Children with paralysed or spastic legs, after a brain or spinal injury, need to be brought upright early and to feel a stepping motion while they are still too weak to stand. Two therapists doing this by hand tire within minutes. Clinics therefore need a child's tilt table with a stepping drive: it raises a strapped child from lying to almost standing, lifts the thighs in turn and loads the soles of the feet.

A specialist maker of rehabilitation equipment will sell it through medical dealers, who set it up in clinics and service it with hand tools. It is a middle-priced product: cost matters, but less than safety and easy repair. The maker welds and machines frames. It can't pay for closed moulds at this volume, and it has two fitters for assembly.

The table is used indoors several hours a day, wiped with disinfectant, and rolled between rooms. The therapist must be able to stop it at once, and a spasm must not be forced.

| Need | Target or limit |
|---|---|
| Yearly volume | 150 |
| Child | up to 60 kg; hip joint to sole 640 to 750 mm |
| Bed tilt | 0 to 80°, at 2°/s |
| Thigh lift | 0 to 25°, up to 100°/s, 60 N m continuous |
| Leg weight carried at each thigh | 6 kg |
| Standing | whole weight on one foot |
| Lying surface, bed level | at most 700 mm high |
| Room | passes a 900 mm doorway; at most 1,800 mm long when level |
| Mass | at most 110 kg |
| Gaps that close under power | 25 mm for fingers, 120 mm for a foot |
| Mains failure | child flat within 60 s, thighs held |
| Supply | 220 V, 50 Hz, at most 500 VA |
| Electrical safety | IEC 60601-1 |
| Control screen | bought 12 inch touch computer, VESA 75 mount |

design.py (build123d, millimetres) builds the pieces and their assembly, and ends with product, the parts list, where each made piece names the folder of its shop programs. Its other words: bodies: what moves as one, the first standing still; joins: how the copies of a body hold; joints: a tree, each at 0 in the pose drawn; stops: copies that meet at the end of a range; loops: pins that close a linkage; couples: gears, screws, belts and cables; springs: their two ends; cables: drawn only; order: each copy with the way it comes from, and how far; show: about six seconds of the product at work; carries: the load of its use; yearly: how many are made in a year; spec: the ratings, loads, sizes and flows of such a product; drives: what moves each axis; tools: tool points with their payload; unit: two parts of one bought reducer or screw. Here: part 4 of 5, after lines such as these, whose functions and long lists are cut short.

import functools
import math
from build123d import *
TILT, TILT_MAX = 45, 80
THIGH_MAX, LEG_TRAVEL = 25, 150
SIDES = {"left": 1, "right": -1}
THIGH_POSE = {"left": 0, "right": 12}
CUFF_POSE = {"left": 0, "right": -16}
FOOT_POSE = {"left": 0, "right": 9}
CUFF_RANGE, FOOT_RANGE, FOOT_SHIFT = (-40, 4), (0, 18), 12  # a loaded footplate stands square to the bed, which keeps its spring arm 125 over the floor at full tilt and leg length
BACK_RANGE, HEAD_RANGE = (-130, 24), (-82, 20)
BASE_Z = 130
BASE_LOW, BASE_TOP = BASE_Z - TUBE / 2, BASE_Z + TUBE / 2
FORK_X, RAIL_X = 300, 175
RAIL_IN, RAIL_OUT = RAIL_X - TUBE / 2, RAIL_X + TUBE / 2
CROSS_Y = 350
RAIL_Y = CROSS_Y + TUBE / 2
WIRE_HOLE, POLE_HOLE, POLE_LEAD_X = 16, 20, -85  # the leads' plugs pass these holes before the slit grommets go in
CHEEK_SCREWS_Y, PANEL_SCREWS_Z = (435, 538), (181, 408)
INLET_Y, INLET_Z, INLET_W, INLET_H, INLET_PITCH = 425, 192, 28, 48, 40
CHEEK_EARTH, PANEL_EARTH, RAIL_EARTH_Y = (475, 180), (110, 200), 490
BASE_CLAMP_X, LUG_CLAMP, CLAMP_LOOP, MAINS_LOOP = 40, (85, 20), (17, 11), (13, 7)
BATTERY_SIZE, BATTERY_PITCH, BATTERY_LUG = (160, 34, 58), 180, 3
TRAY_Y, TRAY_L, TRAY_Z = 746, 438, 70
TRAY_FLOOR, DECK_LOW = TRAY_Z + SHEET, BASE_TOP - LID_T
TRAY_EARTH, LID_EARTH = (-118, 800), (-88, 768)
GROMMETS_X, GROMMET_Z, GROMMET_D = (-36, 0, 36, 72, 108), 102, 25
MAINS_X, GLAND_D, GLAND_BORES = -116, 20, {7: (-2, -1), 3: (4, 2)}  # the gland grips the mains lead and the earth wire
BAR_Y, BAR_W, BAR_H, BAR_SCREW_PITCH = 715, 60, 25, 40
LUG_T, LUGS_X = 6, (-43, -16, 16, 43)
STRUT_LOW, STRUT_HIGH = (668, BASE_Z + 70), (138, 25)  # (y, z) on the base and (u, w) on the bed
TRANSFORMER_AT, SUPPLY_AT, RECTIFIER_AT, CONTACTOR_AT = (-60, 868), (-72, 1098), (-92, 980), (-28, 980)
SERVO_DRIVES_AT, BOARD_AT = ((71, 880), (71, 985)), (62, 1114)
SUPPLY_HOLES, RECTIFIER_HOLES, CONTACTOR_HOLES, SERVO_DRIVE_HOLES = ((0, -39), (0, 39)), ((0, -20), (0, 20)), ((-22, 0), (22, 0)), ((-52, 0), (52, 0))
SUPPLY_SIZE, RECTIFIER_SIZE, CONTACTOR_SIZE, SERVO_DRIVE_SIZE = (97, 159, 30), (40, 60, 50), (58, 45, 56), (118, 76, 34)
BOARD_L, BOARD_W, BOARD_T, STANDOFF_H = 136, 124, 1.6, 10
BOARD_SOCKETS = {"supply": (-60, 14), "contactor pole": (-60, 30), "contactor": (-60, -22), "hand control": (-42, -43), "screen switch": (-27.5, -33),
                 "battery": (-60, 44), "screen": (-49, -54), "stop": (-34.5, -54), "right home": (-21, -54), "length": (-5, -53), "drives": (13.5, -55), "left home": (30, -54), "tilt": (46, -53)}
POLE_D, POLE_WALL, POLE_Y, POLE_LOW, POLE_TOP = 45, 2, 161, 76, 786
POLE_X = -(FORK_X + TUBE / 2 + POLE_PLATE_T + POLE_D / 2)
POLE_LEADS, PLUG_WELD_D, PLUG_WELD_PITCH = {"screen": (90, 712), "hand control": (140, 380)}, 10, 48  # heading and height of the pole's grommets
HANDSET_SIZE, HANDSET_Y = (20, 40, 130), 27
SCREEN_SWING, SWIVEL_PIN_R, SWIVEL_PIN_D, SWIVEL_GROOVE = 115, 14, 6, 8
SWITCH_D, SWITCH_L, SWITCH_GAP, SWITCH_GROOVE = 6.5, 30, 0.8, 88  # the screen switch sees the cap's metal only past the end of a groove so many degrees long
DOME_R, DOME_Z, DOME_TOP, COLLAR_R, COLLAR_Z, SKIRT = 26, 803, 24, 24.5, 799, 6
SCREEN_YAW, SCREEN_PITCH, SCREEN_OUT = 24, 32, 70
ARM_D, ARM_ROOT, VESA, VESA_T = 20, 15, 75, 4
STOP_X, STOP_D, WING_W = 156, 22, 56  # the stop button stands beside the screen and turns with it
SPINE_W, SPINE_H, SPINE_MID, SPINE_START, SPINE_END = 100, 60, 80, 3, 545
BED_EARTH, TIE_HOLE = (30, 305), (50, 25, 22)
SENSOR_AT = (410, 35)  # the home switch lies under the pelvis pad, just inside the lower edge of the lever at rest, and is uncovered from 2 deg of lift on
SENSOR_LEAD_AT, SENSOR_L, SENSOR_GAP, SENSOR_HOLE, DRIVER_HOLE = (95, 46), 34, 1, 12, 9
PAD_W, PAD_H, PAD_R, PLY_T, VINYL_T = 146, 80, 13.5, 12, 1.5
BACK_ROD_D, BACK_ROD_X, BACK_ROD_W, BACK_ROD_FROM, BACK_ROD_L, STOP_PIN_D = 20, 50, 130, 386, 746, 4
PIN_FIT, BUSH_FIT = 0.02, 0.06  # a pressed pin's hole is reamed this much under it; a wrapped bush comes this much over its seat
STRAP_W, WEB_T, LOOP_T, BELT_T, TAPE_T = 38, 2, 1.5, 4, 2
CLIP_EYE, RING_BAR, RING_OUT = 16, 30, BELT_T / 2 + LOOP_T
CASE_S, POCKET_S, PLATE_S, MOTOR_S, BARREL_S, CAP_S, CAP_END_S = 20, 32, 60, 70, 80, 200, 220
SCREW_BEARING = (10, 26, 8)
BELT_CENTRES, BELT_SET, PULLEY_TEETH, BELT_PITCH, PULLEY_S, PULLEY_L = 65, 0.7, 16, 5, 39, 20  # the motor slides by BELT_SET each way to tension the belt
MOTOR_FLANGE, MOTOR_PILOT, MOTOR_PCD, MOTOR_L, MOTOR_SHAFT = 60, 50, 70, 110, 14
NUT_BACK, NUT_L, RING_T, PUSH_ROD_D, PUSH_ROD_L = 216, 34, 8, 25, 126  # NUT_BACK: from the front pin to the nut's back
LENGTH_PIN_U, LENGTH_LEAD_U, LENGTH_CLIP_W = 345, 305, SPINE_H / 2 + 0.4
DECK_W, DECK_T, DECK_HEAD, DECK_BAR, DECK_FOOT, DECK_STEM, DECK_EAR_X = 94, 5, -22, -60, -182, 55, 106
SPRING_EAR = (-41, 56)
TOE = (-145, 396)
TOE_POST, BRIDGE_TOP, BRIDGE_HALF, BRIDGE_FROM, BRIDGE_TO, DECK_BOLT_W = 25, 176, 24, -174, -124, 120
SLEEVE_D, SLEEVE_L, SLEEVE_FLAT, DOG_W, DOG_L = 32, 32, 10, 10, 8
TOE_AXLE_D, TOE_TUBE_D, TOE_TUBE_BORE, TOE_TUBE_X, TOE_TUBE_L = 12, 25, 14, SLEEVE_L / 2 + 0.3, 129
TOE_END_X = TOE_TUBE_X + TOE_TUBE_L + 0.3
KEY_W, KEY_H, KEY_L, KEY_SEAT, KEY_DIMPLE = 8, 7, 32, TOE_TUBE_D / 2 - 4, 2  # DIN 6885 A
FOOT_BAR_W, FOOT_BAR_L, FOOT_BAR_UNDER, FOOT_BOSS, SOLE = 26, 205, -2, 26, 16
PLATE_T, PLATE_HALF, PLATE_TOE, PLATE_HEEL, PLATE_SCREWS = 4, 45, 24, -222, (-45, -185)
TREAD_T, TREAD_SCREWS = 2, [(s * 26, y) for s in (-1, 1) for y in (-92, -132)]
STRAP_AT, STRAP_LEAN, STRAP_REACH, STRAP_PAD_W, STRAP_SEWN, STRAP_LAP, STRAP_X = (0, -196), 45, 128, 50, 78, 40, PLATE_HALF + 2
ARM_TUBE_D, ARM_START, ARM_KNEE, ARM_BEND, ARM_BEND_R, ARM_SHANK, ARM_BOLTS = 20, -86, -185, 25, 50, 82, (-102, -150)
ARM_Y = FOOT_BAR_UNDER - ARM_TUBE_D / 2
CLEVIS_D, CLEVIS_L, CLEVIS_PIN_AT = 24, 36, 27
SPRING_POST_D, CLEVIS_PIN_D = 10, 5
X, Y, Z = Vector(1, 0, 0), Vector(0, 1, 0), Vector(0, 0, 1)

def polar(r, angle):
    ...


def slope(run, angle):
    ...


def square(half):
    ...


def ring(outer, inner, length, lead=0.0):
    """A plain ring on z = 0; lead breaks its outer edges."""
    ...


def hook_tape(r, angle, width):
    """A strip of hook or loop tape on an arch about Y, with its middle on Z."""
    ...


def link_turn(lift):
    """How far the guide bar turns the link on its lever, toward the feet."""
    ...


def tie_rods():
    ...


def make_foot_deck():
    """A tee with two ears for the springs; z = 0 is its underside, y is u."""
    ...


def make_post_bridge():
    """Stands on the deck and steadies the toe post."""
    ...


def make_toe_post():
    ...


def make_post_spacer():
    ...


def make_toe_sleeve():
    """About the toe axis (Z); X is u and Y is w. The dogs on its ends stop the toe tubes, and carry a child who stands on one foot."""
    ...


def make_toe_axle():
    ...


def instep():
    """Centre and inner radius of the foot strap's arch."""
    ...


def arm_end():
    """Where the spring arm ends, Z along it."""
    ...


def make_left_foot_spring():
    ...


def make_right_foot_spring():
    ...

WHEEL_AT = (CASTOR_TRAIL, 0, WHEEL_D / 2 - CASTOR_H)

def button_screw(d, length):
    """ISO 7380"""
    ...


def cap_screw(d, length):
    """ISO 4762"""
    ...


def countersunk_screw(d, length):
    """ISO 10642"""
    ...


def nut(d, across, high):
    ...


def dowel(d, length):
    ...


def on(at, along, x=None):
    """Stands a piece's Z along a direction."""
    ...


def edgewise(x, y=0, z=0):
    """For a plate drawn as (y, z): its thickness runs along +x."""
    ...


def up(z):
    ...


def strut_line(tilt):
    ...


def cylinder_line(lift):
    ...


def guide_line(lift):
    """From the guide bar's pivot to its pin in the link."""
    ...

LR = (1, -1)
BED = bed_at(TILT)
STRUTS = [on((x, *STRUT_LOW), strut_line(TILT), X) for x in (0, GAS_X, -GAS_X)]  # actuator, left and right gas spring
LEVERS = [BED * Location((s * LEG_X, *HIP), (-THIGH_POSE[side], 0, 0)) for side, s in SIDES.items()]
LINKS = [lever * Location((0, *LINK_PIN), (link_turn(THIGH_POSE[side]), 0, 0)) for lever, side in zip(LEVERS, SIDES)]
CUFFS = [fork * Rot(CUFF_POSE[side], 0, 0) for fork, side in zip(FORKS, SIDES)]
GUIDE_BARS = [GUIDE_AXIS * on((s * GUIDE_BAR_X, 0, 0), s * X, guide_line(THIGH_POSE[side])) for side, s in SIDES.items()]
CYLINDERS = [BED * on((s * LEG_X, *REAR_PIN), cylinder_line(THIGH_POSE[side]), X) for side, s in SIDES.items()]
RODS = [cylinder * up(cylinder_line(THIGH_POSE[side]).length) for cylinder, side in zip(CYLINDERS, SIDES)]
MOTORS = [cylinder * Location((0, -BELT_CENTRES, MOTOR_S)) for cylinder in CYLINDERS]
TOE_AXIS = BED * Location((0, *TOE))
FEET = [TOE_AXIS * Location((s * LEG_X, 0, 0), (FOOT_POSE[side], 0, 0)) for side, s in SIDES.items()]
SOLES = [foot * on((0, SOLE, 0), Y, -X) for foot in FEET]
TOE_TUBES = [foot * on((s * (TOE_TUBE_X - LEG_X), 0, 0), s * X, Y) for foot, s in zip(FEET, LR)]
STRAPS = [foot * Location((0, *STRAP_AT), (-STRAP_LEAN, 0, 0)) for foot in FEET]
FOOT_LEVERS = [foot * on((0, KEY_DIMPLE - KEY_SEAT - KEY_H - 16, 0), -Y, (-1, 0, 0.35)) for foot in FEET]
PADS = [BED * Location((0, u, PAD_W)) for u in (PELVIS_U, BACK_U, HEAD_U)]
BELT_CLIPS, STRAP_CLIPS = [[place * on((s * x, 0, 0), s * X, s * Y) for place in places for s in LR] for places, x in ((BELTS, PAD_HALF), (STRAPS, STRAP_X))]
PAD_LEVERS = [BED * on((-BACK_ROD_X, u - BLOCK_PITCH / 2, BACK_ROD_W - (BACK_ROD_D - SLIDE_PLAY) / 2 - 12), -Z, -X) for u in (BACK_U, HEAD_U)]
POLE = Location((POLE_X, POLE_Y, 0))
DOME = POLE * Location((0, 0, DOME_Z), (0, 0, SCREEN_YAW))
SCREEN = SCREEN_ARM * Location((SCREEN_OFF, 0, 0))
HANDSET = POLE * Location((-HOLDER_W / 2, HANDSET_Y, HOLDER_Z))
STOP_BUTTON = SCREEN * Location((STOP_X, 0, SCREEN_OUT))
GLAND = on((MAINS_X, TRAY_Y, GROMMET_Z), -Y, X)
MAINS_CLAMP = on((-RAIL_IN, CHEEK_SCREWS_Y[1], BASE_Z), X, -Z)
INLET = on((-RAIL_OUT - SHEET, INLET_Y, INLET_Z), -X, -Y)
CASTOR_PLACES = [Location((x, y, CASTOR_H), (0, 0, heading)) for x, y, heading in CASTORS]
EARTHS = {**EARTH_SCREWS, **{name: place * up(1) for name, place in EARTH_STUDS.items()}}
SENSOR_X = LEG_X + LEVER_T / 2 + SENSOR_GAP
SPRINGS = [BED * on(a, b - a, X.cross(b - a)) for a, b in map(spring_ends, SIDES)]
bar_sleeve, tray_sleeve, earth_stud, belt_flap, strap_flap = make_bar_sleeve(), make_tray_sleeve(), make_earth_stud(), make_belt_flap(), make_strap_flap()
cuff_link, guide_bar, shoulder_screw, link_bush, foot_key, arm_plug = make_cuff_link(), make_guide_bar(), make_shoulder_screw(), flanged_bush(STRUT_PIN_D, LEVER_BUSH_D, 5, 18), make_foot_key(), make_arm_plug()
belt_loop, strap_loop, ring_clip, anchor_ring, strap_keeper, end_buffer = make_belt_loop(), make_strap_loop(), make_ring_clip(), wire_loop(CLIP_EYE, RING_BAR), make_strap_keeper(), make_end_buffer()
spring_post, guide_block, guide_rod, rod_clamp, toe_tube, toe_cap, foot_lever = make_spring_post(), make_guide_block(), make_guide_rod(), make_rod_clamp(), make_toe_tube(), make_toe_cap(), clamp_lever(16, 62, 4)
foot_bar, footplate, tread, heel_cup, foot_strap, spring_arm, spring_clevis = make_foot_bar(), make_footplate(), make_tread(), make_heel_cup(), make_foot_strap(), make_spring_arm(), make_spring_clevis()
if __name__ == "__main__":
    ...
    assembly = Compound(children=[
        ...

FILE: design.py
        BED * up(DECK_W) * make_foot_deck(),  # Foot deck-1
        BED * Location((0, TOE[0], DECK_W + DECK_T)) * make_post_bridge(),  # Post bridge-1
        BED * Location((0, TOE[0], DECK_W + DECK_T)) * make_toe_post(),  # Toe post-1
        BED * on((0, DECK_FOOT, DECK_BOLT_W), Y) * make_post_spacer(),  # Post spacer-1
        BED * on((0, DECK_FOOT - DECK_T, DECK_BOLT_W), -Y) * ring(16, 8.4, 1.6),  # Post washer-1
        BED * on((0, DECK_FOOT - DECK_T - 1.6, DECK_BOLT_W), -Y) * button_screw(8, 20),  # Post screw-1
        *[BED * on((s * (DECK_EAR_X + DECK_T), *SPRING_EAR), s * X) * button_screw(6, 16) for s in LR],  # Spring screw
        *[BED * on((s * DECK_EAR_X, *SPRING_EAR), -s * X) * spring_post for s in LR],  # Spring post
        TOE_AXIS * edgewise(0) * make_toe_sleeve(),  # Toe sleeve-1
        TOE_AXIS * edgewise(0) * make_toe_axle(),  # Toe axle-1
        TOE_AXIS * on((0, -SLEEVE_D / 2, 0), -Y) * cap_screw(5, 20),  # Sleeve screw-1
        *[TOE_AXIS * on((s * TOE_END_X, 0, 0), s * X) * toe_cap for s in LR],  # Toe cap
        *[TOE_AXIS * on((s * (TOE_END_X + 4), 0, 0), s * X) * button_screw(6, 16) for s in LR],  # Toe screw
        # feet
        *[place * toe_tube for place in TOE_TUBES],  # Toe tube
        *[place * up(z) * ring(TOE_TUBE_BORE + BUSH_FIT, TOE_AXLE_D + 0.02, 15, 0.3) for place in TOE_TUBES for z in (DOG_L + 1, TOE_TUBE_L - 15)],  # Toe bush
        *[foot * edgewise(-FOOT_BAR_W / 2) * foot_bar for foot in FEET],  # Foot bar
        *[foot * on((0, -KEY_SEAT, 0), -Y, X) * foot_key for foot in FEET],  # Foot key
        *[place * foot_lever for place in FOOT_LEVERS],  # Foot clamp lever
        *[sole * footplate for sole in SOLES],  # Footplate
        *[sole * Location((0, y, PLATE_T)) * countersunk_screw(4, 16) for sole in SOLES for y in PLATE_SCREWS],  # Footplate screw
        *[sole * up(PLATE_T) * tread for sole in SOLES],  # Tread
        *[sole * Location((*at, PLATE_T + TREAD_T)) * countersunk_screw(4, 12) for sole in SOLES for at in TREAD_SCREWS],  # Tread screw
        *[sole * on((*at, 0), -Z) * nut(4, 7, 5) for sole in SOLES for at in TREAD_SCREWS],  # Tread nut
        *[sole * Location((0, PLATE_HEEL + 3, PLATE_T)) * heel_cup for sole in SOLES],  # Heel cup
        *[place * on((0, 0, 0), Z, s * X) * foot_strap for place, s in zip(STRAPS, LR)],  # Foot strap
        *[place * on((0, 0, 0), Z, -s * X) * strap_flap for place, s in zip(STRAPS, LR)],  # Strap flap
        *[place * on((0, 0, 0), Z, -s * X) * strap_loop for place in STRAPS for s in LR],  # Strap loop
        *[place * on((0, 0, 0), Z, s * X) * Location(instep()[0]) * hook_tape(instep()[1] + BELT_T, 2 * STRAP_LAP, STRAP_PAD_W) for place, s in zip(STRAPS, LR)],  # Strap loop tape
        *[place * on((0, 0, 0), Z, s * X) * Location(instep()[0]) * hook_tape(instep()[1] + BELT_T + TAPE_T, 2 * STRAP_LAP, STRAP_PAD_W) for place, s in zip(STRAPS, LR)],  # Strap hook tape
        *[place * ring_clip for place in STRAP_CLIPS],  # Strap clip
        *[place * up(RING_OUT) * anchor_ring for place in STRAP_CLIPS],  # Strap ring
        *[place * up(3) * button_screw(5, 14) for place in STRAP_CLIPS],  # Strap screw
        *[place * on((s * (STRAP_X - PLATE_T), 0, 0), -s * X) * nut(5, 8, 6.2) for place in STRAPS for s in LR],  # Strap nut
        *[foot * spring_arm for foot in FEET],  # Spring arm
        *[foot * Location((0, ARM_Y, 0)) * arm_plug for foot in FEET],  # Arm plug
        *[foot * on((0, FOOT_BAR_UNDER - ARM_TUBE_D, z), -Y) * ring(12, 6.4, 1.6) for foot in FEET for z in ARM_BOLTS],  # Arm washer
        *[foot * on((0, FOOT_BAR_UNDER - ARM_TUBE_D - 1.6, z), -Y) * button_screw(6, 35) for foot in FEET for z in ARM_BOLTS],  # Arm screw
        *[foot * arm_end() * spring_clevis for foot in FEET],  # Spring clevis
        *[foot * arm_end() * on((-11, 0, CLEVIS_PIN_AT), X) * dowel(CLEVIS_PIN_D, 22) for foot in FEET],  # Clevis pin
        SPRINGS[0] * make_left_foot_spring(),  # Left foot spring-1
        SPRINGS[1] * make_right_foot_spring(),  # Right foot spring-1
    ])


# ================================================================ product
HERE = Location()
FRAME, WHITE, BLUE, STEEL, BRIGHT = "#d4d4d0 paint", "#d9dadb plastic", "#8f96b4 plastic", "zinc steel", "stainless steel"
S235, S355, CRMO = "mild steel S235", "structural steel S355", "alloy steel 42CrMo4"  # 42CrMo4 as sold, at 30 HRC
INOX, ALU, CLOTH = "stainless steel 304", "aluminium 6061-T6", "fabric"


def xyz(v):
    return [round(c, 4) for c in Vector(v)]


def point(place, at=(0, 0, 0)):
    return xyz((place * Location(at)).position)


def way(place, along=Z):
    return xyz((place * Location(along)).position - place.position)


def copies(*names, k=0):
    """Names of copies: "Hub screw*4" is a set of four; k = 1 gives the second set, the right side's."""
    sets = [(name.partition("*")[0], int(name.partition("*")[2] or 1)) for name in names]
    return [f"{name}-{k * n + i + 1}" for name, n in sets for i in range(n)]


def numbered(name, *numbers):
    return [f"{name}-{n}" for n in numbers]


def made(material, finish, *names, **more):
    return {name: {"folder": name.lower().replace(" ", "_"), "material": material, "finish": finish, **more} for name in names}


def bought(what, *names):
    return {name: {"bought": what, **({"finish": STEEL} if what.startswith("ISO7380") else {})} for name in names}


def locked(what, *names):
    return bought(f"{what} with thread lock", *names)


def unit(what, material, *parts):
    """A bought unit's parts: (name, finish, grams, threads...)."""
    return {name: {"bought": what, "material": material, "finish": finish, "grams": grams, **({"threads": threads} if threads else {})} for name, finish, grams, *threads in parts}


def thread(male, d, z0, z1, at=(0, 0), pitch=None):
    return {"male": male, "d": d, "pitch": pitch or {3: 0.5, 4: 0.7, 5: 0.8, 6: 1, 8: 1.25, 10: 1.5, 12: 1.75}[d], "from": [*at, z0], "to": [*at, z1]}


def pulley_thread(bore):
    return {"male": False, "d": 4, "pitch": 0.7, "from": [12.5, 0, 3.5], "to": [bore / 2, 0, 3.5]}


pieces = {
    **made(S235, FRAME, "Cross member", "Outrigger", "Pole outrigger", "Rail", "Rear beam", "Bar sleeve", "Tray sleeve", "Post", "Castor boss", "Strut bar", "Strut lug", "Left cheek", "Right cheek", "Front panel", "Tray", "Deck",
           "Pole", "Pole nut plate", "Hook", "Holder", "Pole plug", "Pole cap", "Screen arm", "Screen plate",
           "Spine", "Spine collar", "Hip boss", "Guide boss", "Guide bar", "Pivot tube", "Spine lug", "Side plate", "Foot tie", "Head tie", "Tie brace", "Cylinder lug", "Post bridge", "Toe post", "Post spacer", "Spring arm", "Spring clevis"),
    **made(S355, FRAME, "Pole plate", "Foot deck", "Toe sleeve"),
    **made(S235, STEEL, "Pad plate", "Head plate", "Hub ring", "Bearing retainer"),
    **made("steel C45", STEEL, "Pivot shaft", "Hip axle", "Rear pin", "Front pin", "Length pin", "Spring post", "Foot key"),
    **made("steel C45", STEEL, "Link pin", folder="front_pin"),
    **made("steel C45", STEEL, "Guide pin", folder="rear_pin"),
    **made(CRMO, STEEL, "Strut pin", "Toe axle"),
    **made(CRMO, "chrome", "Toe tube"),
    **made("steel C45", "chrome", "Back rod", "Guide rod", "Push rod"),
    **made(INOX, BRIGHT, "Cuff fork", "Cuff shell", "Strap keeper", "Swivel sleeve", "Swivel plate"),
    **made(ALU, "aluminium", "Strut spacer", "Hub spacer", "Pulley spacer", "Rod block", "Rod clamp", "Lever hub", "Stop bar", "Belt case", "Motor plate", "Barrel", "Arm plug"),
    **made(ALU, "aluminium", "Barrel cap", threads=[thread(False, 4, 0, CAP_END_S - CAP_S, at) for at in tie_rods()]),
    **made(ALU, FRAME, "Thigh lever", "Cuff link", "Foot bar"),
    **made("aluminium 5052-H32", FRAME, "Footplate", "Heel cup"),
    **made("acetal (POM)", "black plastic", "Guide block", "Guide ring"),
    **made(ALU, "black paint", "Toe cap"),
    **made("ABS", WHITE, "Left cover", "Right cover", "Drive housing", "Cover post", "Spine cover"),
    **made("plywood", "birch", "Pad board", "Head board"),
    **made("foam", "#e8e0c0 foam", "Pad foam", "Head foam"),
    **made("leather", BLUE, "Pad cover", "Head cover"),
    **made(CLOTH, "#1c1c1e fabric", "Trunk belt", "Belt flap", "Belt loop", "Cuff", "Cuff strap", "Foot strap", "Strap flap", "Strap loop"),
    **made("rubber", "black rubber", "Tread", "End buffer", "Rest buffer"),
    **made("foam", "#1c1c1e foam", "Deck gasket"),
    **made("spring steel", "steel", "Left foot spring", "Right foot spring"),
    **made("FR4", "green", "Control board"),
    # standard parts; what turns or shakes is locked
    **bought("ISO7380 M3x10", "Board screw", "Inlet screw"), **bought("ISO7380 M4x8", "Unit screw", "Cable clamp screw"), **bought("ISO7380 M4x10", "Deck screw", "Screen screw"), **bought("ISO7380 M4x12", "Battery screw"),
    **bought("ISO7380 M5x12", "Cheek screw", "Panel screw", "Earth screw", "Mains clamp screw"), **bought("ISO7380 M5x10", "Housing screw"), **bought("ISO7380 M5x14", "Seat screw", "Strap screw"), **bought("ISO7380 M5x16", "Guide screw"),
    **bought("ISO7380 M5x45", "Tray screw"), **bought("ISO10642 M4x12", "Tread screw"), **bought("ISO10642 M4x16", "Footplate screw"), **bought("ISO7380 M8x20", "Post screw"),
    **locked("ISO7380 M3x8", "Retainer screw"), **locked("ISO7380 M4x8", "Keeper screw"), **locked("ISO7380 M5x6", "Fork side screw"), **locked("ISO7380 M5x10", "Belt screw"), **locked("ISO7380 M5x18", "Swivel screw", "Fork screw", "Ear screw"), **locked("ISO7380 M5x30", "Stop bar screw"),
    **locked("ISO7380 M6x16", "Toe screw", "Spring screw"), **locked("ISO7380 M6x25", "Clamp screw"), **locked("ISO7380 M6x35", "Eye screw", "Arm screw"),
    **locked("ISO7380 M8x20", "Transformer screw", "Pole screw", "Axle screw"), **locked("ISO7380 M8x55", "Bar screw"), **locked("ISO7380 M10x20", "Pivot screw"),
    **locked("ISO4762 M4x16", "Motor screw"), **locked("ISO4762 M4x20", "Hub screw"), **locked("ISO4762 M5x20", "Sleeve screw"), **locked("ISO4762 M5x40", "Pad screw"), **locked("ISO4762 M8x25", "Pad bolt"),
    **locked("ISO4026 M4x5", "Screw pulley set screw", "Motor pulley set screw"), **locked("ISO4026 M8x8", "Rod set screw"), **locked("ROD M4x200", "Tie rod"),
    **locked("ISO4032 M4", "Tie rod nut"), **locked("ISO4035 M8x1", "Screw lock nut"),
    **bought("ISO4032 M3", "Inlet nut"), **bought("ISO4032 M5", "Earth nut"), **bought("ISO10511 M4", "Tread nut"), **bought("ISO7040 M5", "Strap nut"), **bought("ISO4035 M8x1", "Switch nut"), **bought("ISO4035 M10", "Rod end nut", "Clevis nut"),
    **bought("ISO7089 M8", "Bar washer", "Post washer"), **bought("ISO7089 M6", "Arm washer"), **bought("ISO7089 M4", "Motor washer"), **bought("DIN6799 8", "Strut clip", "Rear clip", "Front clip", "Link clip", "Guide clip", "Length clip"),
    **bought("CLINCH M5", "Tray nut"), **bought("CLINCH M4", "Deck nut"), **bought("STANDOFF M3x10", "Standoff"),
    **unit("CLINCH M5", "hardened stainless steel A286", ("Swivel nut", BRIGHT, 0.7)),  # the kind that is made for stainless sheet
    **bought("ISO2338 4x30", "Rod stop pin"), **bought("ISO2338 6x16", "Screen stop pin"), **bought("ISO2338 4x16", "Swivel stop pin"), **bought("ISO2338 5x22", "Clevis pin"),
    **bought("BEARING 6004", "Hub bearing inner", "Hub bearing outer"),
    **unit("angular-contact ball bearing 7000 A, 10 x 26 x 8, matched in pairs face to face", "steel", ("Screw bearing inner", "steel", 6), ("Screw bearing outer", "steel", 13)),
    **unit("washer ISO 7093 M5", "steel", ("Ear washer", STEEL, 1.4)),
    **unit("washer ISO 7093 M10", "steel", ("Pivot washer", "blackened steel", 12)),
    **unit("washer ISO 7093 M8", "steel", ("Axle washer", STEEL, 6)),
    **unit("flanged PTFE-lined bush 20 x 23 x 21.5", "bronze", ("Pivot bush", "bronze", 22)),
    **unit("flanged PTFE-lined bush 10 x 12 x 5", "bronze", ("Link bush", "bronze", 2), ("Guide bush", "bronze", 2)),
    **unit("flanged PTFE-lined bush 8 x 10 x 5.5", "bronze", ("Swivel bush", "bronze", 2)),
    **unit("shoulder screw ISO 7379 10 x 8, M8, with thread lock", "steel", ("Shoulder screw", "blackened steel", 19, thread(True, 8, 0, -13))),
    **unit("PTFE-lined bush 10 x 12 x 8", "bronze", ("Push bush", "bronze", 3)),
    **unit("PTFE-lined bush 25 x 28 x 20", "bronze", ("Rod bush", "bronze", 20)),
    **unit("PTFE-lined bush 12 x 14 x 15", "bronze", ("Toe bush", "bronze", 5)),
    **unit("knurled blind rivet nut M5, thin head", "steel", ("Rivet nut", STEEL, 2, thread(False, 5, 0, 12)), ("Mains clamp nut", STEEL, 2, thread(False, 5, 0, 12))),
    **unit("knurled blind rivet nut M4, thin head", "steel", ("Cable clamp nut", STEEL, 1, thread(False, 4, 0, 10)), ("Battery nut", STEEL, 1, thread(False, 4, 0, 10))),
    **unit("weld stud M5 x 8", "steel", ("Earth stud", "steel", 1.5, thread(True, 5, 1, 8))),

    **unit("ribbed tube end cap 40 x 40", "LDPE", ("Front cap", "black plastic", 7), ("Rear cap", "#d4d4d0 plastic", 7)),
    **unit("ribbed tube end cap 50 x 30", "LDPE", ("Post cap", "black plastic", 7)),
    **unit("ribbed tube end cap 100 x 60", "LDPE", ("Spine cap", "#d4d4d0 plastic", 24)),
    **unit("ribbed tube end cap, round, 45", "LDPE", ("Pole foot cap", "#d4d4d0 plastic", 6)),
    **unit("grommet for a 25 mm hole", "rubber", ("Grommet", "black rubber", 2)),
    **unit("grommet for a 22 mm hole in 5 mm plate", "rubber", ("Tie grommet", "black rubber", 2)),
    **unit("slit grommet for a 12 mm hole in 4 mm plate", "rubber", ("Plate grommet", "grey rubber", 1)),
    **unit("grommet for a 12 mm hole in 4 mm plate", "rubber", ("Cover grommet", "grey rubber", 1)),
    **unit("slit grommet for a 16 mm hole in 3.5 mm sheet", "rubber", ("Pole grommet", "grey rubber", 1)),
    **unit("grommet for a 24 mm hole in 3 mm sheet", "rubber", ("Base grommet", "black rubber", 2)),
    **unit("slit grommet for a 16 mm hole in 3 mm sheet", "rubber", ("Spine grommet", "black rubber", 1)),
    **unit("cable sleeve for a 20 mm hole, 25 long", "rubber", ("Lead bush", "grey rubber", 2)),
    **unit("cable clamp, P-clip 19 mm", "PA6", ("Cable clamp", "black plastic", 2)),
    **unit("cable clamp, P-clip 11 mm", "PA6", ("Mains clamp", "black plastic", 1)),
    **unit("cable gland M20 x 1.5 with cord grip for two leads", "PA6", ("Mains gland", "black plastic", 10, thread(True, GLAND_D, 0, -9, pitch=1.5))),
    **unit("gland lock nut M20 x 1.5", "PA6", ("Gland nut", "black plastic", 2, thread(False, GLAND_D, 0, 5, pitch=1.5))),
    **unit("webbing loop 38 mm", "steel", ("Buckle", "blackened steel", 6)),
    **unit("welded ring for 38 mm webbing with screw-on clip, 2 kN", "steel", *[(f"{name} {part}", finish, grams) for name in ("Belt", "Strap") for part, finish, grams in (("clip", "black paint", 24), ("ring", "chrome", 11))]),
    **{name: entry for use, wide, grams in (("Belt", 75, 4), ("Strap", STRAP_PAD_W, 1), ("Cuff", STRAP_W, 1))
       for name, entry in unit(f"sew-on hook-and-loop tape {wide} mm", CLOTH, *[(f"{use} {side} tape", "#1c1c1e fabric", grams) for side in ("loop", "hook")]).items()},
    **unit("toothed ring terminal M5 for the earth wire", "copper", ("Earth lug", "tin", 1)),
    **unit("indexing clamp lever M8 x 55", "zinc", ("Pole clamp lever", "black plastic", 70, thread(True, 8, 0, -55))),
    **unit("clamp lever M8 x 12 with brass tip", "zinc", ("Pad clamp lever", "black plastic", 50, thread(True, 8, 0, -12))),
    **unit("clamp lever M8 x 16 with dog point", "zinc", ("Foot clamp lever", "black plastic", 40, thread(True, 8, 0, -12))),
    **unit("braked twin-wheel castor 75 mm, 75 kg, M12 stem", "PA6", ("Castor stem", STEEL, 60, thread(True, 12, 0, 18)), ("Castor fork", "#dcdcda plastic", 130), ("Castor wheels", "#b4b5b3 plastic", 170)),
    **unit("eye bolt M10 with plain bush 10", "steel", ("Rod end", STEEL, 55, thread(True, 10, 13, POCKET_S - 2))),
    **unit("clevis DIN 71752 G10 x 20", "steel", ("Rod clevis", STEEL, 74, thread(False, 10, -40, -20))),
    **unit("gas spring 14/28, 400 N, stroke 195", "steel", ("Gas spring", "black paint", 480), ("Gas spring rod", "blackened steel", 330)),
    **unit("linear actuator 24 V 4.3 A, 6000 N push, 4000 N pull, stroke 175, self-locking, with safety nut for push and pull, hand crank, end switches and Hall encoder", "aluminium",
           ("Tilt actuator", "black plastic", 1700), ("Tilt actuator tube", "aluminium", 400), ("Tilt actuator rod", "blackened steel", 600)),
    **unit("in-line linear actuator 24 V 2 A, 1500 N, stroke 150, self-locking, with end switches and Hall encoder", "aluminium", ("Length actuator", "aluminium", 900), ("Length actuator rod", BRIGHT, 250)),
    **unit("servo motor 48 V 6.5 A 200 W, 0.64 Nm, 3000 rpm, with spring-applied holding brake 24 V 1.3 Nm and batteryless multi-turn absolute encoder, 17 bit", "aluminium", ("Servo motor", "black paint", 1000), ("Servo rotor", "steel", 330)),
    **unit("ball screw 12 x 5 with nut", "steel", ("Ball screw", "steel", 125, thread(True, 8, PULLEY_S - 5.5, PULLEY_S + 0.5, pitch=1)), ("Ball nut", "steel", 130, thread(True, 20, NUT_L + RING_T - 1, NUT_L + RING_T + 10, pitch=1))),
    **unit("toothed pulley HTD 5M, 16 teeth, bore 10", "aluminium", ("Screw pulley", "aluminium", 20, pulley_thread(SCREW_BEARING[0]))),
    **unit("toothed pulley HTD 5M, 16 teeth, bore 14", "aluminium", ("Motor pulley", "aluminium", 16, pulley_thread(MOTOR_SHAFT))),
    **unit("toothed belt HTD 210-5M-9", "rubber", ("Toothed belt", "black rubber", 7)),
    **unit("inductive home switch M8, 24 V, NPN open collector, normally open, range 2 mm on all metals", "brass", ("Home switch", "nickel", 12, thread(True, 8, 0, SENSOR_L, pitch=1))),
    **unit("inductive switch 6.5 mm, 24 V 200 mA, PNP, normally open, range 1.5 mm", "brass", ("Screen switch", "nickel", 8)),
    **unit("hand control 24 V with 4 hold-to-run keys, one of them two-pole, latching stop button, clip and coiled lead", "ABS", ("Hand control", "#d4d4d0 plastic", 110)),
    **unit("backup battery 24 V 2 Ah NiMH with charger, changeover, thermistor and 8 A fuse", "ABS", ("Battery", "dark grey plastic", 700)),
    **unit("mains inlet IEC 60320 C14 with two-pole switch, filter, terminal boot and a slow 3.15 A fuse in each pole", "PA6", ("Mains inlet", "black plastic", 60)),
    **unit("toroidal isolating transformer 220 V 500 VA, to 220 V and 34 V, with thermal fuse and terminal cover", "steel", ("Isolating transformer", "black plastic", 4200, thread(False, 8, 0, 25))),
    **unit("power supply 220 V to 24 V 6.5 A", "aluminium", ("Power supply", "aluminium", 480, *[thread(False, 4, 0, 9, at) for at in SUPPLY_HOLES])),
    **unit("rectifier module 34 V to 48 V 10 A, 30 A peak, with slow fuse, 10000 uF capacitor and brake chopper", "aluminium", ("Rectifier", "aluminium", 220, *[thread(False, 4, 0, 9, at) for at in RECTIFIER_HOLES])),
    **unit("contactor 2-pole 48 V DC 20 A with mirror contact, coil 24 V", "PA6", ("Contactor", "grey plastic", 190, *[thread(False, 4, 0, 9, at) for at in CONTACTOR_HOLES])),
    **unit("servo drive 48 V 7.5 A, 15 A peak, RS-485, with torque limit, dynamic brake and 24 V output for a holding brake", "aluminium", ("Servo drive", "dark grey plastic", 300, *[thread(False, 4, 0, 9, at) for at in SERVO_DRIVE_HOLES])),
    **unit("12 inch touch screen computer 24 V 15 W, VESA 75", "ABS", ("Screen", "#c4c5c4 plastic", 1700, *[thread(False, 4, 0, 10, at) for at in square(VESA / 2)]),
           ("Screen bezel", "#2b2c2e plastic", 80), ("Screen pane", "#8e918e plastic", 140)),
    **unit("latching emergency stop button 22 mm", "PA6", ("Emergency stop button", "red plastic", 20, thread(True, STOP_D, 0, -14, pitch=1))),
    **unit("enclosed contact block 2 NC for a 22 mm button, with cord grip", "PA6", ("Stop contact block", "#c4c5c4 plastic", 25, thread(False, STOP_D, 0, 13, pitch=1))),
}


def limb(side):
    """The bodies of one leg's drive and foot."""
    k = list(SIDES).index(side)
    own = lambda *names: copies(*names, k=k)
    return {
        f"{side} gas spring": own("Gas spring"), f"{side} gas rod": own("Gas spring rod"),
        f"{side} lever": own("Thigh lever", "Lever hub", "Hub ring", "Hub screw*4", "Hub bearing outer*2", "Stop bar", "Stop bar screw*2", "Push bush", "Link bush*2"),
        f"{side} link": own("Cuff link", "Link pin", "Link clip*2", "Guide pin", "Guide clip*2", "Cuff fork", "Fork screw*2", "Fork side screw*2", "Swivel bush*2"), f"{side} guide bar": own("Guide bar", "Guide bush*2"),
        f"{side} cuff": own("Cuff shell", "Swivel sleeve*2", "Swivel plate*2", "Swivel stop pin*4", "Swivel screw*2", "Swivel nut*2", "Cuff", "Cuff strap", "Buckle",
                            "Cuff loop tape", "Cuff hook tape", "Strap keeper", "Keeper screw*4"),
        f"{side} cylinder": own("Rod end", "Rod end nut", "Belt case", "Motor plate", "Screw bearing outer*2", "Bearing retainer", "Retainer screw*4", "Servo motor", "Motor washer*4", "Motor screw*4", "Toothed belt",
                                "Barrel", "Barrel cap", "End buffer", "Rest buffer", "Rod bush", "Tie rod*4", "Tie rod nut*4"),
        f"{side} screw": own("Ball screw", "Screw bearing inner*2", "Pulley spacer", "Screw pulley", "Screw lock nut", "Screw pulley set screw"),
        f"{side} rotor": own("Servo rotor", "Motor pulley", "Motor pulley set screw"),
        f"{side} push rod": own("Ball nut", "Guide ring", "Push rod", "Clevis nut", "Rod clevis", "Front pin", "Front clip*2"),
        f"{side} toe tube": own("Toe tube", "Toe bush*2"),
        f"{side} foot": own("Foot bar", "Foot key", "Footplate", "Footplate screw*2", "Tread", "Tread screw*4", "Tread nut*4", "Heel cup",
                            "Foot strap", "Strap flap", "Strap loop*2", "Strap loop tape", "Strap hook tape", "Strap clip*2", "Strap ring*2", "Strap screw*2", "Strap nut*2",
                            "Spring arm", "Arm plug", "Arm washer*2", "Arm screw*2", "Spring clevis", "Clevis pin"),
        f"{side} foot lock": own("Foot clamp lever"),
    }


def belted_pad(k):
    return copies("Pad board", "Pad foam", "Pad cover", "Pad plate", "Rod block*2", "Pad screw*4", "Ear washer*2", "Ear screw*2",
                  "Trunk belt", "Belt flap", "Belt loop*2", "Belt loop tape", "Belt hook tape", "Belt clip*2", "Belt ring*2", "Belt screw*2", k=k)


CASTOR_NAMES = ("front left", "front right", "rear left", "rear right")
bodies = {
    "base": ["Cross member-1"],
    **{f"{name} castor": copies("Castor fork", k=k) for k, name in enumerate(CASTOR_NAMES)},
    **{f"{name} wheels": copies("Castor wheels", k=k) for k, name in enumerate(CASTOR_NAMES)},
    "screen": copies("Pole cap", "Screen arm", "Screen plate", "Screen", "Screen bezel", "Screen pane", "Screen screw*4", "Emergency stop button", "Stop contact block"), "screen lock": ["Pole clamp lever-1"],
    "tilt actuator": copies("Tilt actuator", "Tilt actuator tube"), "tilt rod": copies("Tilt actuator rod"),
    "bed": [*copies("Spine", "Spine cap", "Spine collar", "Spine cover", "Hip boss", "Guide boss", "Shoulder screw*2", "Pivot tube", "Pivot bush*2", "Spine lug*4", "Side plate*2", "Foot tie", "Head tie", "Tie brace", "Cylinder lug*4", "Home switch*2", "Switch nut*2",
                    "Left cover", "Right cover", "Cover post*4", "Cover grommet*4", "Drive housing", "Housing screw*4", "Pad bolt*4", "Back rod*2", "Rod set screw*4", "Rod stop pin*6",
                    "Hip axle", "Hub spacer*2", "Hub bearing inner*4", "Axle washer*2", "Axle screw*2", "Rear pin*2", "Rear clip*4",
                    "Guide block*2", "Guide screw*4", "Seat screw*4", "Length actuator", "Length pin", "Length clip*2", "Rivet nut", "Earth lug", "Earth screw", "Spine grommet", "Tie grommet*2", "Plate grommet*2", "Cable clamp*2", "Cable clamp screw*2"),
            *copies("Strut pin", "Strut spacer*2", "Strut clip*2", k=1), *belted_pad(0)],
    "back pad": belted_pad(1), "back lock": ["Pad clamp lever-1"],
    "head pad": [*copies("Head board", "Head foam", "Head cover", "Head plate"), *copies("Rod block*2", "Pad screw*4", k=2)], "head lock": ["Pad clamp lever-2"],
    "carriage": copies("Length actuator rod", "Guide rod*2", "Rod clamp*2", "Clamp screw*8", "Eye screw", "Foot deck", "Post bridge", "Toe post", "Post spacer", "Post washer", "Post screw", "Spring screw*2", "Spring post*2",
                       "Toe sleeve", "Toe axle", "Sleeve screw", "Toe cap*2", "Toe screw*2", "Left foot spring", "Right foot spring"),
    **limb("left"), **limb("right"),
}


def join(how, to, *names):
    return [[name, to, how] for name in names]


def pairs(how, first, second):
    return [[a, b, how] for a, b in zip(first, second)]


def twice(names):
    return [name for name in names for _ in range(2)]


joins = [
    # MIG fillet welds; TIG for the aluminium heel cups
    *join("weld", "Cross member-1", *copies("Outrigger", "Pole outrigger", "Rail*2", "Post*2")), *join("weld", "Rear beam-1", *copies("Rail*2")),
    *pairs("weld", copies("Castor boss*4"), copies("Outrigger", "Pole outrigger", "Rear beam", "Rear beam")),
    *[each for k in (0, 1) for each in join("weld", f"Rail-{k + 1}", *copies("Bar sleeve*2", "Tray sleeve*3", k=k))],
    *join("weld", "Strut bar-1", *copies("Strut lug*4")),
    *join("weld", "Pole-1", *copies("Pole plate", "Pole plug", "Hook*2", "Holder")), ["Pole nut plate-1", "Pole outrigger-1", "weld"], *join("weld", "Screen arm-1", *copies("Pole cap", "Screen plate")),
    *join("weld", "Spine-1", *copies("Spine lug*4", "Spine collar", "Hip boss", "Guide boss", "Foot tie", "Tie brace")), *join("weld", "Pivot tube-1", *copies("Spine lug*4", "Side plate*2")),
    *join("weld", "Foot tie-1", *copies("Side plate*2")), *join("weld", "Head tie-1", *copies("Side plate*2", "Tie brace", "Cylinder lug*4")),
    *join("weld", "Foot deck-1", *copies("Toe post", "Post bridge")), *join("weld", "Toe post-1", *copies("Post bridge", "Post spacer", "Toe sleeve")),
    *pairs("weld", copies("Spring clevis*2", "Heel cup*2"), copies("Spring arm*2", "Footplate*2")),
    # stud welds, rivet nuts, press fits, grommets and glue
    *pairs("weld", copies("Earth stud*6"), [*copies("Left cheek", "Right cheek", "Front panel", "Deck"), *twice(copies("Tray"))]),
    *pairs("crimp", copies("Rivet nut*13"), ["Spine-1", "Rail-2", *["Rail-1"] * 3, *twice(copies("Rail*2", "Post*2"))]), *join("crimp", "Cross member-1", *copies("Cable clamp nut*2", "Battery nut*2")), ["Mains clamp nut-1", "Rail-2", "crimp"],
    *pairs("press", copies("Front cap*2", "Rear cap*4", "Post cap*2", "Spine cap", "Pole foot cap"), [*copies("Outrigger", "Pole outrigger") * 2, *copies("Rear beam", "Rear beam", "Post*2", "Spine", "Pole")]),
    *join("press", "Tray-1", *copies("Tray nut*6", "Deck nut*6", "Standoff*4")), *join("press", "Pivot tube-1", *copies("Pivot bush*2")), *join("press", "Pole plug-1", "Screen stop pin-1"),
    *pairs("press", copies("Rod stop pin*6"), copies("Back rod*2") * 3), *pairs("press", copies("Swivel stop pin*8", "Swivel nut*4"), twice(copies("Swivel plate*4", "Cuff shell*2"))),
    *pairs("press", copies("Toe bush*4", "Rod bush*2", "Clevis pin*2"), [*twice(copies("Toe tube*2")), *copies("Barrel cap*2", "Spring clevis*2")]),
    *pairs("press", copies("Link bush*4", "Guide bush*4", "Push bush*2"), [*twice(copies("Thigh lever*2", "Guide bar*2")), *copies("Thigh lever*2")]), ["Lead bush-1", "Pole plate-1", "press"],
    *pairs("press", copies("Swivel bush*4"), twice(copies("Cuff fork*2"))), *pairs("glue", copies("Rest buffer*2", "Spine cover"), copies("Bearing retainer*2", "Spine")),
    *join("snap", "Tray-1", *copies("Grommet*5")), *pairs("snap", copies("Pole grommet*2", "Base grommet", "Spine grommet"), ["Pole-1", *copies("Pole", "Cross member", "Spine")]),
    *join("snap", "Foot tie-1", *copies("Tie grommet*2")), *pairs("snap", copies("Plate grommet*2"), copies("Side plate*2")),
    *pairs("snap", copies("Cover grommet*4"), twice(copies("Side plate*2"))), *pairs("snap", copies("Cover post*4"), copies("Cover grommet*4")), ["Hand control-1", "Holder-1", "clamp"],
    *pairs("glue", copies("Cover post*4"), twice(copies("Left cover", "Right cover"))), *pairs("glue", copies("Tread*2", "End buffer*2", "Deck gasket", "Screen switch"), copies("Footplate*2", "Barrel cap*2", "Deck", "Pole plug")),
    *pairs("glue", copies("Pad foam*2", "Head foam", "Pad cover*2", "Head cover"), copies("Pad board*2", "Head board") * 2),  # the covers are also stapled under their boards
    # belts, straps and cuffs
    *pairs("sew", copies("Belt loop*4", "Strap loop*4"), ["Belt flap-1", "Trunk belt-1", "Belt flap-2", "Trunk belt-2", "Strap flap-1", "Foot strap-1", "Foot strap-2", "Strap flap-2"]),
    *pairs("sew", copies("Belt loop tape*2", "Belt hook tape*2", "Strap loop tape*2", "Strap hook tape*2"), copies("Trunk belt*2", "Belt flap*2", "Foot strap*2", "Strap flap*2")),
    *pairs("sew", copies("Cuff*2", "Cuff loop tape*2", "Cuff hook tape*2"), copies("Cuff strap*2") * 3),
    *pairs("tie", copies("Cuff strap*2"), copies("Buckle*2")),  # one end of the strap is sewn round the buckle
]


def joint(name, kind, parent, moves, place, axis, limits=None, **more):
    return {"name": name, "type": kind, "on": parent, "moves": moves, "at": point(place), "axis": way(place, axis), **({"range": list(limits)} if limits else {}), **more}


def span(values, drawn):
    return round(min(values) - drawn, 2), round(max(values) - drawn, 2)


def lean(line):
    return math.degrees(math.atan2(-line.Y, line.Z))


STRUT_LINES = [strut_line(tilt) for tilt in range(TILT_MAX + 1)]
STRUT_SWING, STRUT_STROKE = span([lean(line) for line in STRUT_LINES], lean(strut_line(TILT))), span([line.length for line in STRUT_LINES], strut_line(TILT).length)
LIFTS = range(THIGH_MAX + 1)
CYLINDER_LINES = [cylinder_line(lift) for lift in LIFTS]
LOCK, SCREEN_AWAY = {"pitch": 1.25}, {"screen lock": 45, "screen swivel": SCREEN_SWING}  # the bed rises and the feet move only with the screen turned aside, clear of pads and child; the bed is laid flat with the screen anywhere


def leg_joints(side):
    k, s, drawn = list(SIDES).index(side), SIDES[side], cylinder_line(THIGH_POSE[side])
    return [
        joint(f"{side} thigh", "hinge", "bed", f"{side} lever", LEVERS[k], -X, span((0, THIGH_MAX), THIGH_POSE[side])),
        joint(f"{side} cuff link", "hinge", f"{side} lever", f"{side} link", LINKS[k], X, span([link_turn(lift) for lift in LIFTS], link_turn(THIGH_POSE[side]))),
        joint(f"{side} guide bar swing", "hinge", "bed", f"{side} guide bar", GUIDE_BARS[k], s * Z, span([lean(guide_line(lift)) for lift in LIFTS], lean(guide_line(THIGH_POSE[side])))),
        joint(f"{side} cuff swivel", "hinge", f"{side} link", f"{side} cuff", CUFFS[k], X, span(CUFF_RANGE, CUFF_POSE[side]), holds_by="load"),
        joint(f"{side} cylinder swing", "hinge", "bed", f"{side} cylinder", CYLINDERS[k], X, span([lean(line) for line in CYLINDER_LINES], lean(drawn))),
        joint(f"{side} cylinder stroke", "slide", f"{side} cylinder", f"{side} push rod", RODS[k], Z, span([line.length for line in CYLINDER_LINES], drawn.length)),
        joint(f"{side} ball screw", "hinge", f"{side} cylinder", f"{side} screw", CYLINDERS[k] * up(BARREL_S), Z),
        joint(f"{side} motor", "hinge", f"{side} cylinder", f"{side} rotor", MOTORS[k], Z),
        joint(f"{side} footplate", "hinge", "carriage", f"{side} toe tube", FEET[k], X, span(FOOT_RANGE, FOOT_POSE[side]), holds_by="load"),
        joint(f"{side} foot spacing", "slide", f"{side} toe tube", f"{side} foot", FEET[k], s * X, (-FOOT_SHIFT, FOOT_SHIFT), after={f"{side} foot lock": 90}, holds_by=copies("Foot key", "Toe tube", k=k)),  # slid with the plate held off its stop
        joint(f"{side} foot lock", "screw", f"{side} foot", f"{side} foot lock", FOOT_LEVERS[k], Z, (0, 180), **LOCK),
        joint(f"{side} gas spring swing", "hinge", "base", f"{side} gas spring", STRUTS[k + 1], X, STRUT_SWING),
        joint(f"{side} gas spring stroke", "slide", f"{side} gas spring", f"{side} gas rod", STRUTS[k + 1] * up(200), Z, STRUT_STROKE),
    ]


joints = [
    joint("screen swivel", "hinge", "base", "screen", DOME, Z, (0, SCREEN_SWING), after={"screen lock": 45}, holds_by=copies("Pole clamp lever", "Pole cap")),
    joint("screen lock", "screw", "base", "screen lock", DOME * up(DOME_TOP), Z, (0, 90), **LOCK),
    joint("tilt", "hinge", "base", "bed", BED, X, span((0, TILT_MAX), TILT), after=SCREEN_AWAY),
    joint("tilt actuator swing", "hinge", "base", "tilt actuator", STRUTS[0], X, STRUT_SWING),
    joint("tilt actuator stroke", "slide", "tilt actuator", "tilt rod", STRUTS[0] * up(280), Z, STRUT_STROKE),
    joint("leg length", "slide", "bed", "carriage", BED * up(SPINE_MID), -Y, (0, LEG_TRAVEL)),
    *leg_joints("left"), *leg_joints("right"),
    *[each for k, (name, limits) in enumerate((("back", BACK_RANGE), ("head", HEAD_RANGE))) for each in (
        joint(f"{name} slide", "slide", "bed", f"{name} pad", PADS[k + 1] * up(BACK_ROD_W - PAD_W), Y, limits, after={f"{name} lock": 90}, holds_by=[f"Pad clamp lever-{k + 1}", "Back rod-2"]),
        joint(f"{name} lock", "screw", f"{name} pad", f"{name} lock", PAD_LEVERS[k], Z, (0, 180), **LOCK))],
    *[each for name, place in zip(CASTOR_NAMES, CASTOR_PLACES) for each in (
        joint(f"{name} swivel", "hinge", "base", f"{name} castor", place * up(-20), Z), joint(f"{name} roll", "hinge", f"{name} castor", f"{name} wheels", place * Location(WHEEL_AT), Y))],
]


def stop(name, end, *between):
    return {"joint": name, "at": next(j for j in joints if j["name"] == name)["range"][end], "between": list(between)}


stops = [
    *[stop("screen swivel", end, "Pole cap-1", "Screen stop pin-1") for end in (0, 1)],
    stop("back slide", 0, "Rod block-3", "Rod stop pin-1"), stop("back slide", 1, "Rod block-4", "Rod stop pin-3"),
    stop("head slide", 0, "Rod block-5", "Rod stop pin-3"), stop("head slide", 1, "Rod block-6", "Rod stop pin-5"),
    *[each for k, side in enumerate(SIDES) for end in (0, 1) for each in (
        stop(f"{side} footplate", end, f"Toe tube-{k + 1}", "Toe sleeve-1"), stop(f"{side} foot spacing", end, *copies("Foot key", "Toe tube", k=k)),
        stop(f"{side} cuff swivel", end, f"Swivel stop pin-{4 * k + 2 - end}", f"Cuff fork-{k + 1}"))],
]


def run(body, place, d, *corners):
    """A cable's way where it is tied to one body, its corners rounded to 3.3 diameters."""
    p = [Vector(point(place, corner)) for corner in corners]
    ways = [(b - a).normalized() for a, b in zip(p, p[1:])]
    through = [(p[0], ways[0])]
    for corner, a, b in zip(p[1:], ways, ways[1:]):
        back = slope(3.3 * d, a.get_angle(b) / 2)
        through += [(corner - a * back, a), (corner + b * back, b)]
    return [[body, xyz(at), xyz(along)] for at, along in (*through, (p[-1], ways[-1]))]


def cable(d, *runs, finish="black rubber"):
    """Between two runs it hangs free."""
    return {"d": d, "finish": finish, "through": [at for body, place, *corners in runs for at in run(body, place, d, *corners)]}


def socket(name):
    x, y = BOARD_SOCKETS[name]
    return Vector(BOARD_AT[0] + x, BOARD_AT[1] + y, TRAY_Z + STANDOFF_H + BOARD_T + 2)


def through_tray(grommet, beside):
    """Out through a grommet and through the clamp under the strut bar."""
    x, z = GROMMETS_X[grommet] + beside[0], LEAD_Z + beside[1]
    return (x, TRAY_Y + 22, z), (x, BAR_Y - 16, z)


def leaving(start, high, grommet, beside):
    """Up from a socket, over the servo drives, out of the tray and under the tilt actuator."""
    inside, outside = through_tray(grommet, beside)
    return start, (start.X, start.Y, high), (start.X, TRAY_Y + 86, high), inside, outside, (outside[0], BAR_Y - 60, WIRE_Z - 4 + beside[1]), (outside[0], 575, WIRE_Z - 12 + beside[1])


def rising(s, strand):
    """Up through the clamp on the cross member, to the loop behind the tilt axis."""
    x, y = s * (BASE_CLAMP_X + CLAMP_LOOP[0] + strand[0]), RAIL_Y + CLAMP_LOOP[1] - strand[1]
    return (x, 470, WIRE_Z + strand[1]), (x, y, WIRE_Z + strand[1]), (x, y, BASE_TOP + 10)


def under_bed(s, strand):
    """From the loop through the clamp on the spine lug, over the strut pin, and through the foot tie into the drive housing."""
    x, w = s * (LUGS_X[-1] + LUG_T / 2 + CLAMP_LOOP[1] + strand[0]), LUG_CLAMP[1] + CLAMP_LOOP[0] + strand[1]
    hole = lambda u: (s * (TIE_HOLE[0] + strand[0]), u, TIE_HOLE[1] + strand[1])
    return (x, 30 - strand[1], 4), (x, 52 - strand[1], w), (x, STRUT_HIGH[0] - 23, w), (x, STRUT_HIGH[0], w + 6), (x, STRUT_HIGH[0] + 23, w), hole(198), hole(255)


def motor_cable(side, d, strand, plug, *in_tray):
    k, s = list(SIDES).index(side), SIDES[side]
    x = s * (TIE_HOLE[0] + strand[0])
    return cable(d, ("base", HERE, *in_tray, *rising(s, strand)), ("bed", BED, *under_bed(s, strand), (x, 292, -90), (x, 316, -118)),
                 (f"{side} cylinder", MOTORS[k], (s * plug, 16, MOTOR_L + 36), (s * plug, 16, MOTOR_L + 8)))


def home_cable(side, grommet, beside):
    s, (u, w), end = SIDES[side], SENSOR_LEAD_AT, SENSOR_X + SENSOR_L
    return cable(4, ("base", HERE, *leaving(socket(f"{side} home"), 122, grommet, beside), *rising(s, HOME)),
                 ("bed", BED, (s * 96, 36, 6), (s * 96, u, w), (s * 142, u, w), (s * 142, SENSOR_AT[0] - 50, w), (s * (end + 15), *SENSOR_AT), (s * end, *SENSOR_AT)))


def to_pole(name, beside):
    """Through the cross member and the outrigger into the pole, and up its middle."""
    a, b = beside
    x, z = POLE_LEAD_X + a, BASE_Z + b
    return (*leaving(socket(name), 122, 0, beside), (x, 500, WIRE_Z + b), (x, 450, WIRE_Z + b), (x, 410, z), (x, CROSS_Y - 4 - a, z),
            (a - FORK_X, CROSS_Y - 4 - a, z), (a + 8 - FORK_X, POLE_Y + 60, z), (a + 8 - FORK_X, POLE_Y - a, z), (POLE_X + b, POLE_Y - a, z), (POLE_X + b, POLE_Y - a, 300))


def out_of_pole(name, beside=0):
    """Through one of the pole's grommets."""
    heading, z = POLE_LEADS[name]
    return on_pole(4, heading + 180, z + beside), on_pole(40, heading, z + beside)


def on_pole(r, heading, z):
    return point(POLE, (*polar(r, heading), z))


def in_tray(d, *corners):
    return cable(d, ("base", HERE, *corners), finish="grey rubber")


def earth(name, out):
    """In line with a ring terminal, so far from its screw."""
    return point(EARTHS[name], (out, 0, 2))


def earth_wire(start, *corners):
    return cable(3, ("base", HERE, start, *corners), finish=EARTH)


def faces(at, size, k):
    """A unit's two faces along x (0) or y (1)."""
    return at[k] - size[k] / 2, at[k] + size[k] / 2


FIRST_DRIVE_Y, SECOND_DRIVE_Y = [faces(at, SERVO_DRIVE_SIZE, 1) for at in SERVO_DRIVES_AT]
DRIVE_X, DRIVE_TOP = faces(SERVO_DRIVES_AT[0], SERVO_DRIVE_SIZE, 0)[0], TRAY_FLOOR + SERVO_DRIVE_SIZE[2]
CONTACTOR_X, CONTACTOR_Y = [faces(CONTACTOR_AT, CONTACTOR_SIZE, k) for k in (0, 1)]
RECTIFIER_X, RECTIFIER_Y = [faces(RECTIFIER_AT, RECTIFIER_SIZE, k) for k in (0, 1)]
POWER, ENCODER, THIRD, HOME = (-3.6, -2), (3.4, -2.6), (0.4, 3.9), (6.2, 3.2)  # where each cable lies in its bundle
INLET_BACK, EARTH = point(INLET, (0, 0, -42))[0], "#7fb23a rubber"
WIRE_Z, LEAD_Z = 94, 105  # the height of the wiring in the tray, and under the strut bar


def mains_way(d):
    """Along the right rail through its clamp, and through the gland."""
    (x, _, z), (a, b) = point(MAINS_CLAMP, (MAINS_LOOP[0], 0, MAINS_LOOP[1])), GLAND_BORES[d]
    y = CHEEK_SCREWS_Y[1]
    return (x + 0.8 * a, y - 22, z + 0.8 * b), (x + 0.8 * a, y + 50, z + 0.8 * b), (MAINS_X + a, BAR_Y - 40, GROMMET_Z + b)


# Supply rails; the mains go no further than the tray
#   220 V 2.3 A: inlet (switch, filter, a slow 3.15 A fuse in each pole) - gland - isolating transformer 500 VA.
#   48 V 10 A: the transformer's 34 V winding - rectifier with fuse - first pole of the contactor - both servo drives. The legs are lifted in turn; one at its peak takes 9 A.
#   24 V 6.5 A: the transformer's 220 V winding - power supply - control board, which makes 5 V 0.5 A for its logic and the Hall encoders.
#      The battery has a plug of its own on the board (5 mm cable: charging, output, minus), and a relay keeps it parted: with the rocker off, all is dead and nothing draws on it.
#   24 V for the actuators: board - second pole of the contactor - a fuse each (6.3 A, 2.5 A) - relays.
# Loads, their drivers and cables
#   thigh servos (6.5 A, 15 A peak): servo drive 1 left, 2 right; power cable 7 mm with the cores for earth and brake, encoder cable 6 mm.
#      A drive stops at the torque that the therapist sets for spasm. It makes the 24 V 0.3 A that lift its motor's brake from its own 48 V: at a stop or a mains failure the brake
#      falls, and holds the thigh with 170 N m or more. The encoder counts turns without power, so no homing run follows
#   tilt actuator (4.3 A) and length actuator (2 A), both self-locking: a reversing pair of 10 A relays each; one 6 mm cable each, with the Hall encoder's cores.
#      A transistor in their common return ramps the motor up and down, so that the relays switch no current; its shunt cuts them off at their rated loads: tilt 4.3 A pushing and 3 A pulling, length 2 A.
#      That guards the actuators, not a foot. For that they run only while a key is held, and at the ends of their travel the drive housing stays 130 over the deck
#      and the carriage 125 over the floor
#   hand control: each key feeds one relay's coil while it is held; tilt-down is fed straight from the stop buttons; 5 mm cable in the pole
#   screen switch: feeds the other three keys, so that the bed rises and the footplates move only with the screen turned aside; 3 mm cable in the pole
#   home switches: check the encoders each time a lever comes to rest; fed with 24 V, each pulls a 5 V input of the board to ground; 4 mm cables; screen: 24 V and RS-485 from the board, 5 mm cable in the pole
#   stop buttons beside the screen (4 mm cable in the pole) and on the hand control: in series they carry the 24 V for the coils of the contactor and of all four relays.
#      Either cuts every drive, the actuators twice over; the contactor's mirror contact reports a welded pole. Once the button is released the bed can be lowered; stepping waits for a new start
#   earth: inlet - base, right cheek and tray; base - bed, front panel and left cheek; tray - deck. Each wire has a screw or stud of its own, on bare metal
cables = [
    cable(7, ("base", HERE, (INLET_BACK, INLET_Y, INLET_Z + 8), (INLET_BACK + 28, INLET_Y, INLET_Z + 8), (INLET_BACK + 28, 470, BASE_Z + 16), *mains_way(7), point(GLAND, (*GLAND_BORES[7], TRAY_Y + 62 - TRANSFORMER_AT[1])))),
    earth_wire((INLET_BACK, INLET_Y, INLET_Z - 16), (INLET_BACK + 14, INLET_Y, INLET_Z - 16), (INLET_BACK + 14, 476, BASE_Z + 24), earth("base", 41), earth("base", 16)),
    earth_wire((INLET_BACK, INLET_Y + 8, INLET_Z + 16), (INLET_BACK + 14, INLET_Y + 8, INLET_Z + 16), (INLET_BACK + 14, CHEEK_EARTH[0], 236), earth("right cheek", 50), earth("right cheek", 16)),
    earth_wire((INLET_BACK, INLET_Y, INLET_Z - 4), (INLET_BACK + 38, INLET_Y, INLET_Z - 4), (INLET_BACK + 38, 470, BASE_Z + 16), *mains_way(3), point(GLAND, (*GLAND_BORES[3], -22)), earth("tray", 34), earth("tray", 16)),
    earth_wire(earth("to panel", 16), earth("to panel", 110), earth("panel", 40), earth("panel", 16)),
    earth_wire(earth("to cheek", 16), earth("to cheek", 32), (RAIL_IN, RAIL_EARTH_Y, 226), earth("left cheek", 50), earth("left cheek", 16)),
    earth_wire(earth("to deck", 16), earth("to deck", 32), (LID_EARTH[0] + 32, LID_EARTH[1] + 24, WIRE_Z + 16), earth("deck", 32), earth("deck", 16)),
    cable(3, ("base", HERE, earth("to bed", 16), earth("to bed", 32), *rising(1, THIRD)), ("bed", BED, *under_bed(1, THIRD), *[point(BED.inverse(), earth("bed", out)) for out in (32, 16)]), finish=EARTH),
    in_tray(5, (-102, TRANSFORMER_AT[1] + 62, WIRE_Z), (-102, RECTIFIER_Y[0], WIRE_Z)),
    in_tray(5, (MAINS_X, TRANSFORMER_AT[1] + 62, WIRE_Z), (MAINS_X, faces(SUPPLY_AT, SUPPLY_SIZE, 1)[0], WIRE_Z)),
    in_tray(5, (RECTIFIER_X[1], CONTACTOR_AT[1], WIRE_Z), (CONTACTOR_X[0], CONTACTOR_AT[1], WIRE_Z)),
    in_tray(5, (CONTACTOR_X[1], CONTACTOR_AT[1], WIRE_Z), (DRIVE_X, CONTACTOR_AT[1], WIRE_Z)),
    in_tray(5, (DRIVE_X + 20, SECOND_DRIVE_Y[0], WIRE_Z), (DRIVE_X + 20, FIRST_DRIVE_Y[1], WIRE_Z)),
    in_tray(5, (SUPPLY_AT[0] + 25, socket("supply").Y, TRAY_FLOOR + SUPPLY_SIZE[2] - 4), (SUPPLY_AT[0] + 25, socket("supply").Y, 120), (socket("supply").X, socket("supply").Y, 120), socket("supply")),
    in_tray(5, socket("contactor pole"), (socket("contactor pole").X, socket("contactor pole").Y, 128), (CONTACTOR_X[1] - 26, 1100, 128), (CONTACTOR_X[1] - 26, 1040, 116), (CONTACTOR_X[1] - 26, CONTACTOR_Y[1], 116)),
    cable(5, ("base", HERE, *leaving(socket("battery"), 139, 1, (0, 5)), (0, 440, WIRE_Z), (0, 420, BASE_TOP + BATTERY_SIZE[2] / 2), (0, CROSS_Y + BATTERY_SIZE[1] / 2 + 6, BASE_TOP + BATTERY_SIZE[2] / 2))),
    in_tray(4, socket("contactor"), (socket("contactor").X, socket("contactor").Y, 116), (CONTACTOR_X[1] - 12, 1030, 116), (CONTACTOR_X[1] - 12, CONTACTOR_Y[1], 116)),
    in_tray(4, socket("drives"), (socket("drives").X, socket("drives").Y, 100), (socket("drives").X, SECOND_DRIVE_Y[1], 100)),
    in_tray(4, (socket("drives").X, SECOND_DRIVE_Y[0], 100), (socket("drives").X, FIRST_DRIVE_Y[1], 100)),
    *[motor_cable("left", d, strand, plug, (GROMMETS_X[3] + beside, FIRST_DRIVE_Y[0], WIRE_Z), (GROMMETS_X[3] + beside, FIRST_DRIVE_Y[0] - 20, WIRE_Z), *through_tray(3, (beside, 0)), (GROMMETS_X[3] + beside, 575, WIRE_Z))
      for d, strand, plug, beside in ((7, POWER, -11, -4), (6, ENCODER, 11, 4))],
    *[motor_cable("right", d, strand, plug, *leaving(Vector(x, SECOND_DRIVE_Y[0] + 20, DRIVE_TOP - 4), 136, 2, (beside, 0))) for d, strand, plug, x, beside in ((7, POWER, -11, 85, 4), (6, ENCODER, 11, 69, -4))],
    home_cable("left", 4, (-4, 0)), home_cable("right", 1, (-4, -2)),
    cable(6, ("base", HERE, *leaving(socket("tilt"), 122, 4, (4, 0))[:-1], (GROMMETS_X[4] + 4, 598, WIRE_Z - 4), (GROMMETS_X[4] + 4, 598, 120)), ("tilt actuator", STRUTS[0], (75, -52, 50), (38, -52, 50))),
    cable(6, ("base", HERE, *leaving(socket("length"), 122, 1, (4, -2)), *rising(-1, THIRD)), ("bed", BED, *under_bed(-1, THIRD), (0, LENGTH_LEAD_U, TIE_HOLE[1]), (0, LENGTH_LEAD_U, SPINE_MID - 18.8))),
    cable(5, ("base", HERE, *to_pole("screen", (-3, 3)), *out_of_pole("screen", -2.5)), ("screen", SCREEN, (40, -64, SCREEN_OUT - 14), (40, -64, SCREEN_OUT - 5))),
    cable(4, ("base", HERE, *to_pole("stop", (3, 3)), *out_of_pole("screen", 2.5)), ("screen", STOP_BUTTON, (-30, 0, -60), (0, 0, -60), (0, 0, -VESA_T - 38))),

    cable(5, ("base", HERE, *to_pole("hand control", (-3, -3)), *out_of_pole("hand control")), ("base", HANDSET, *[(-3 - HANDSET_SIZE[0] / 2, 0, -HANDSET_SIZE[2] - z) for z in (30, 8)])),
    cable(3, ("base", HERE, *to_pole("screen switch", (3, -3)), *[on_pole(SWIVEL_PIN_R, SCREEN_YAW, POLE_TOP - SWITCH_GAP - SWITCH_L - z) for z in (90, 0)])),
]


def first(*names):
    return {"put": list(names)}


def put(names, along, travel, place=HERE):
    return {"put": [names] if isinstance(names, str) else names, "from": way(place, along), "travel": travel}


def from_sides(names, travel, s=1, place=HERE):
    """The first half from +x and the second from -x; s = -1 from the inside."""
    return [put(names[:len(names) // 2], s * X, travel, place), put(names[len(names) // 2:], -s * X, travel, place)]


def aside(name, along, travel, place, *steps):
    """A group that is built on the bench and then put in."""
    return [{"group": name, "steps": list(steps)}, put("@" + name, along, travel, place)]
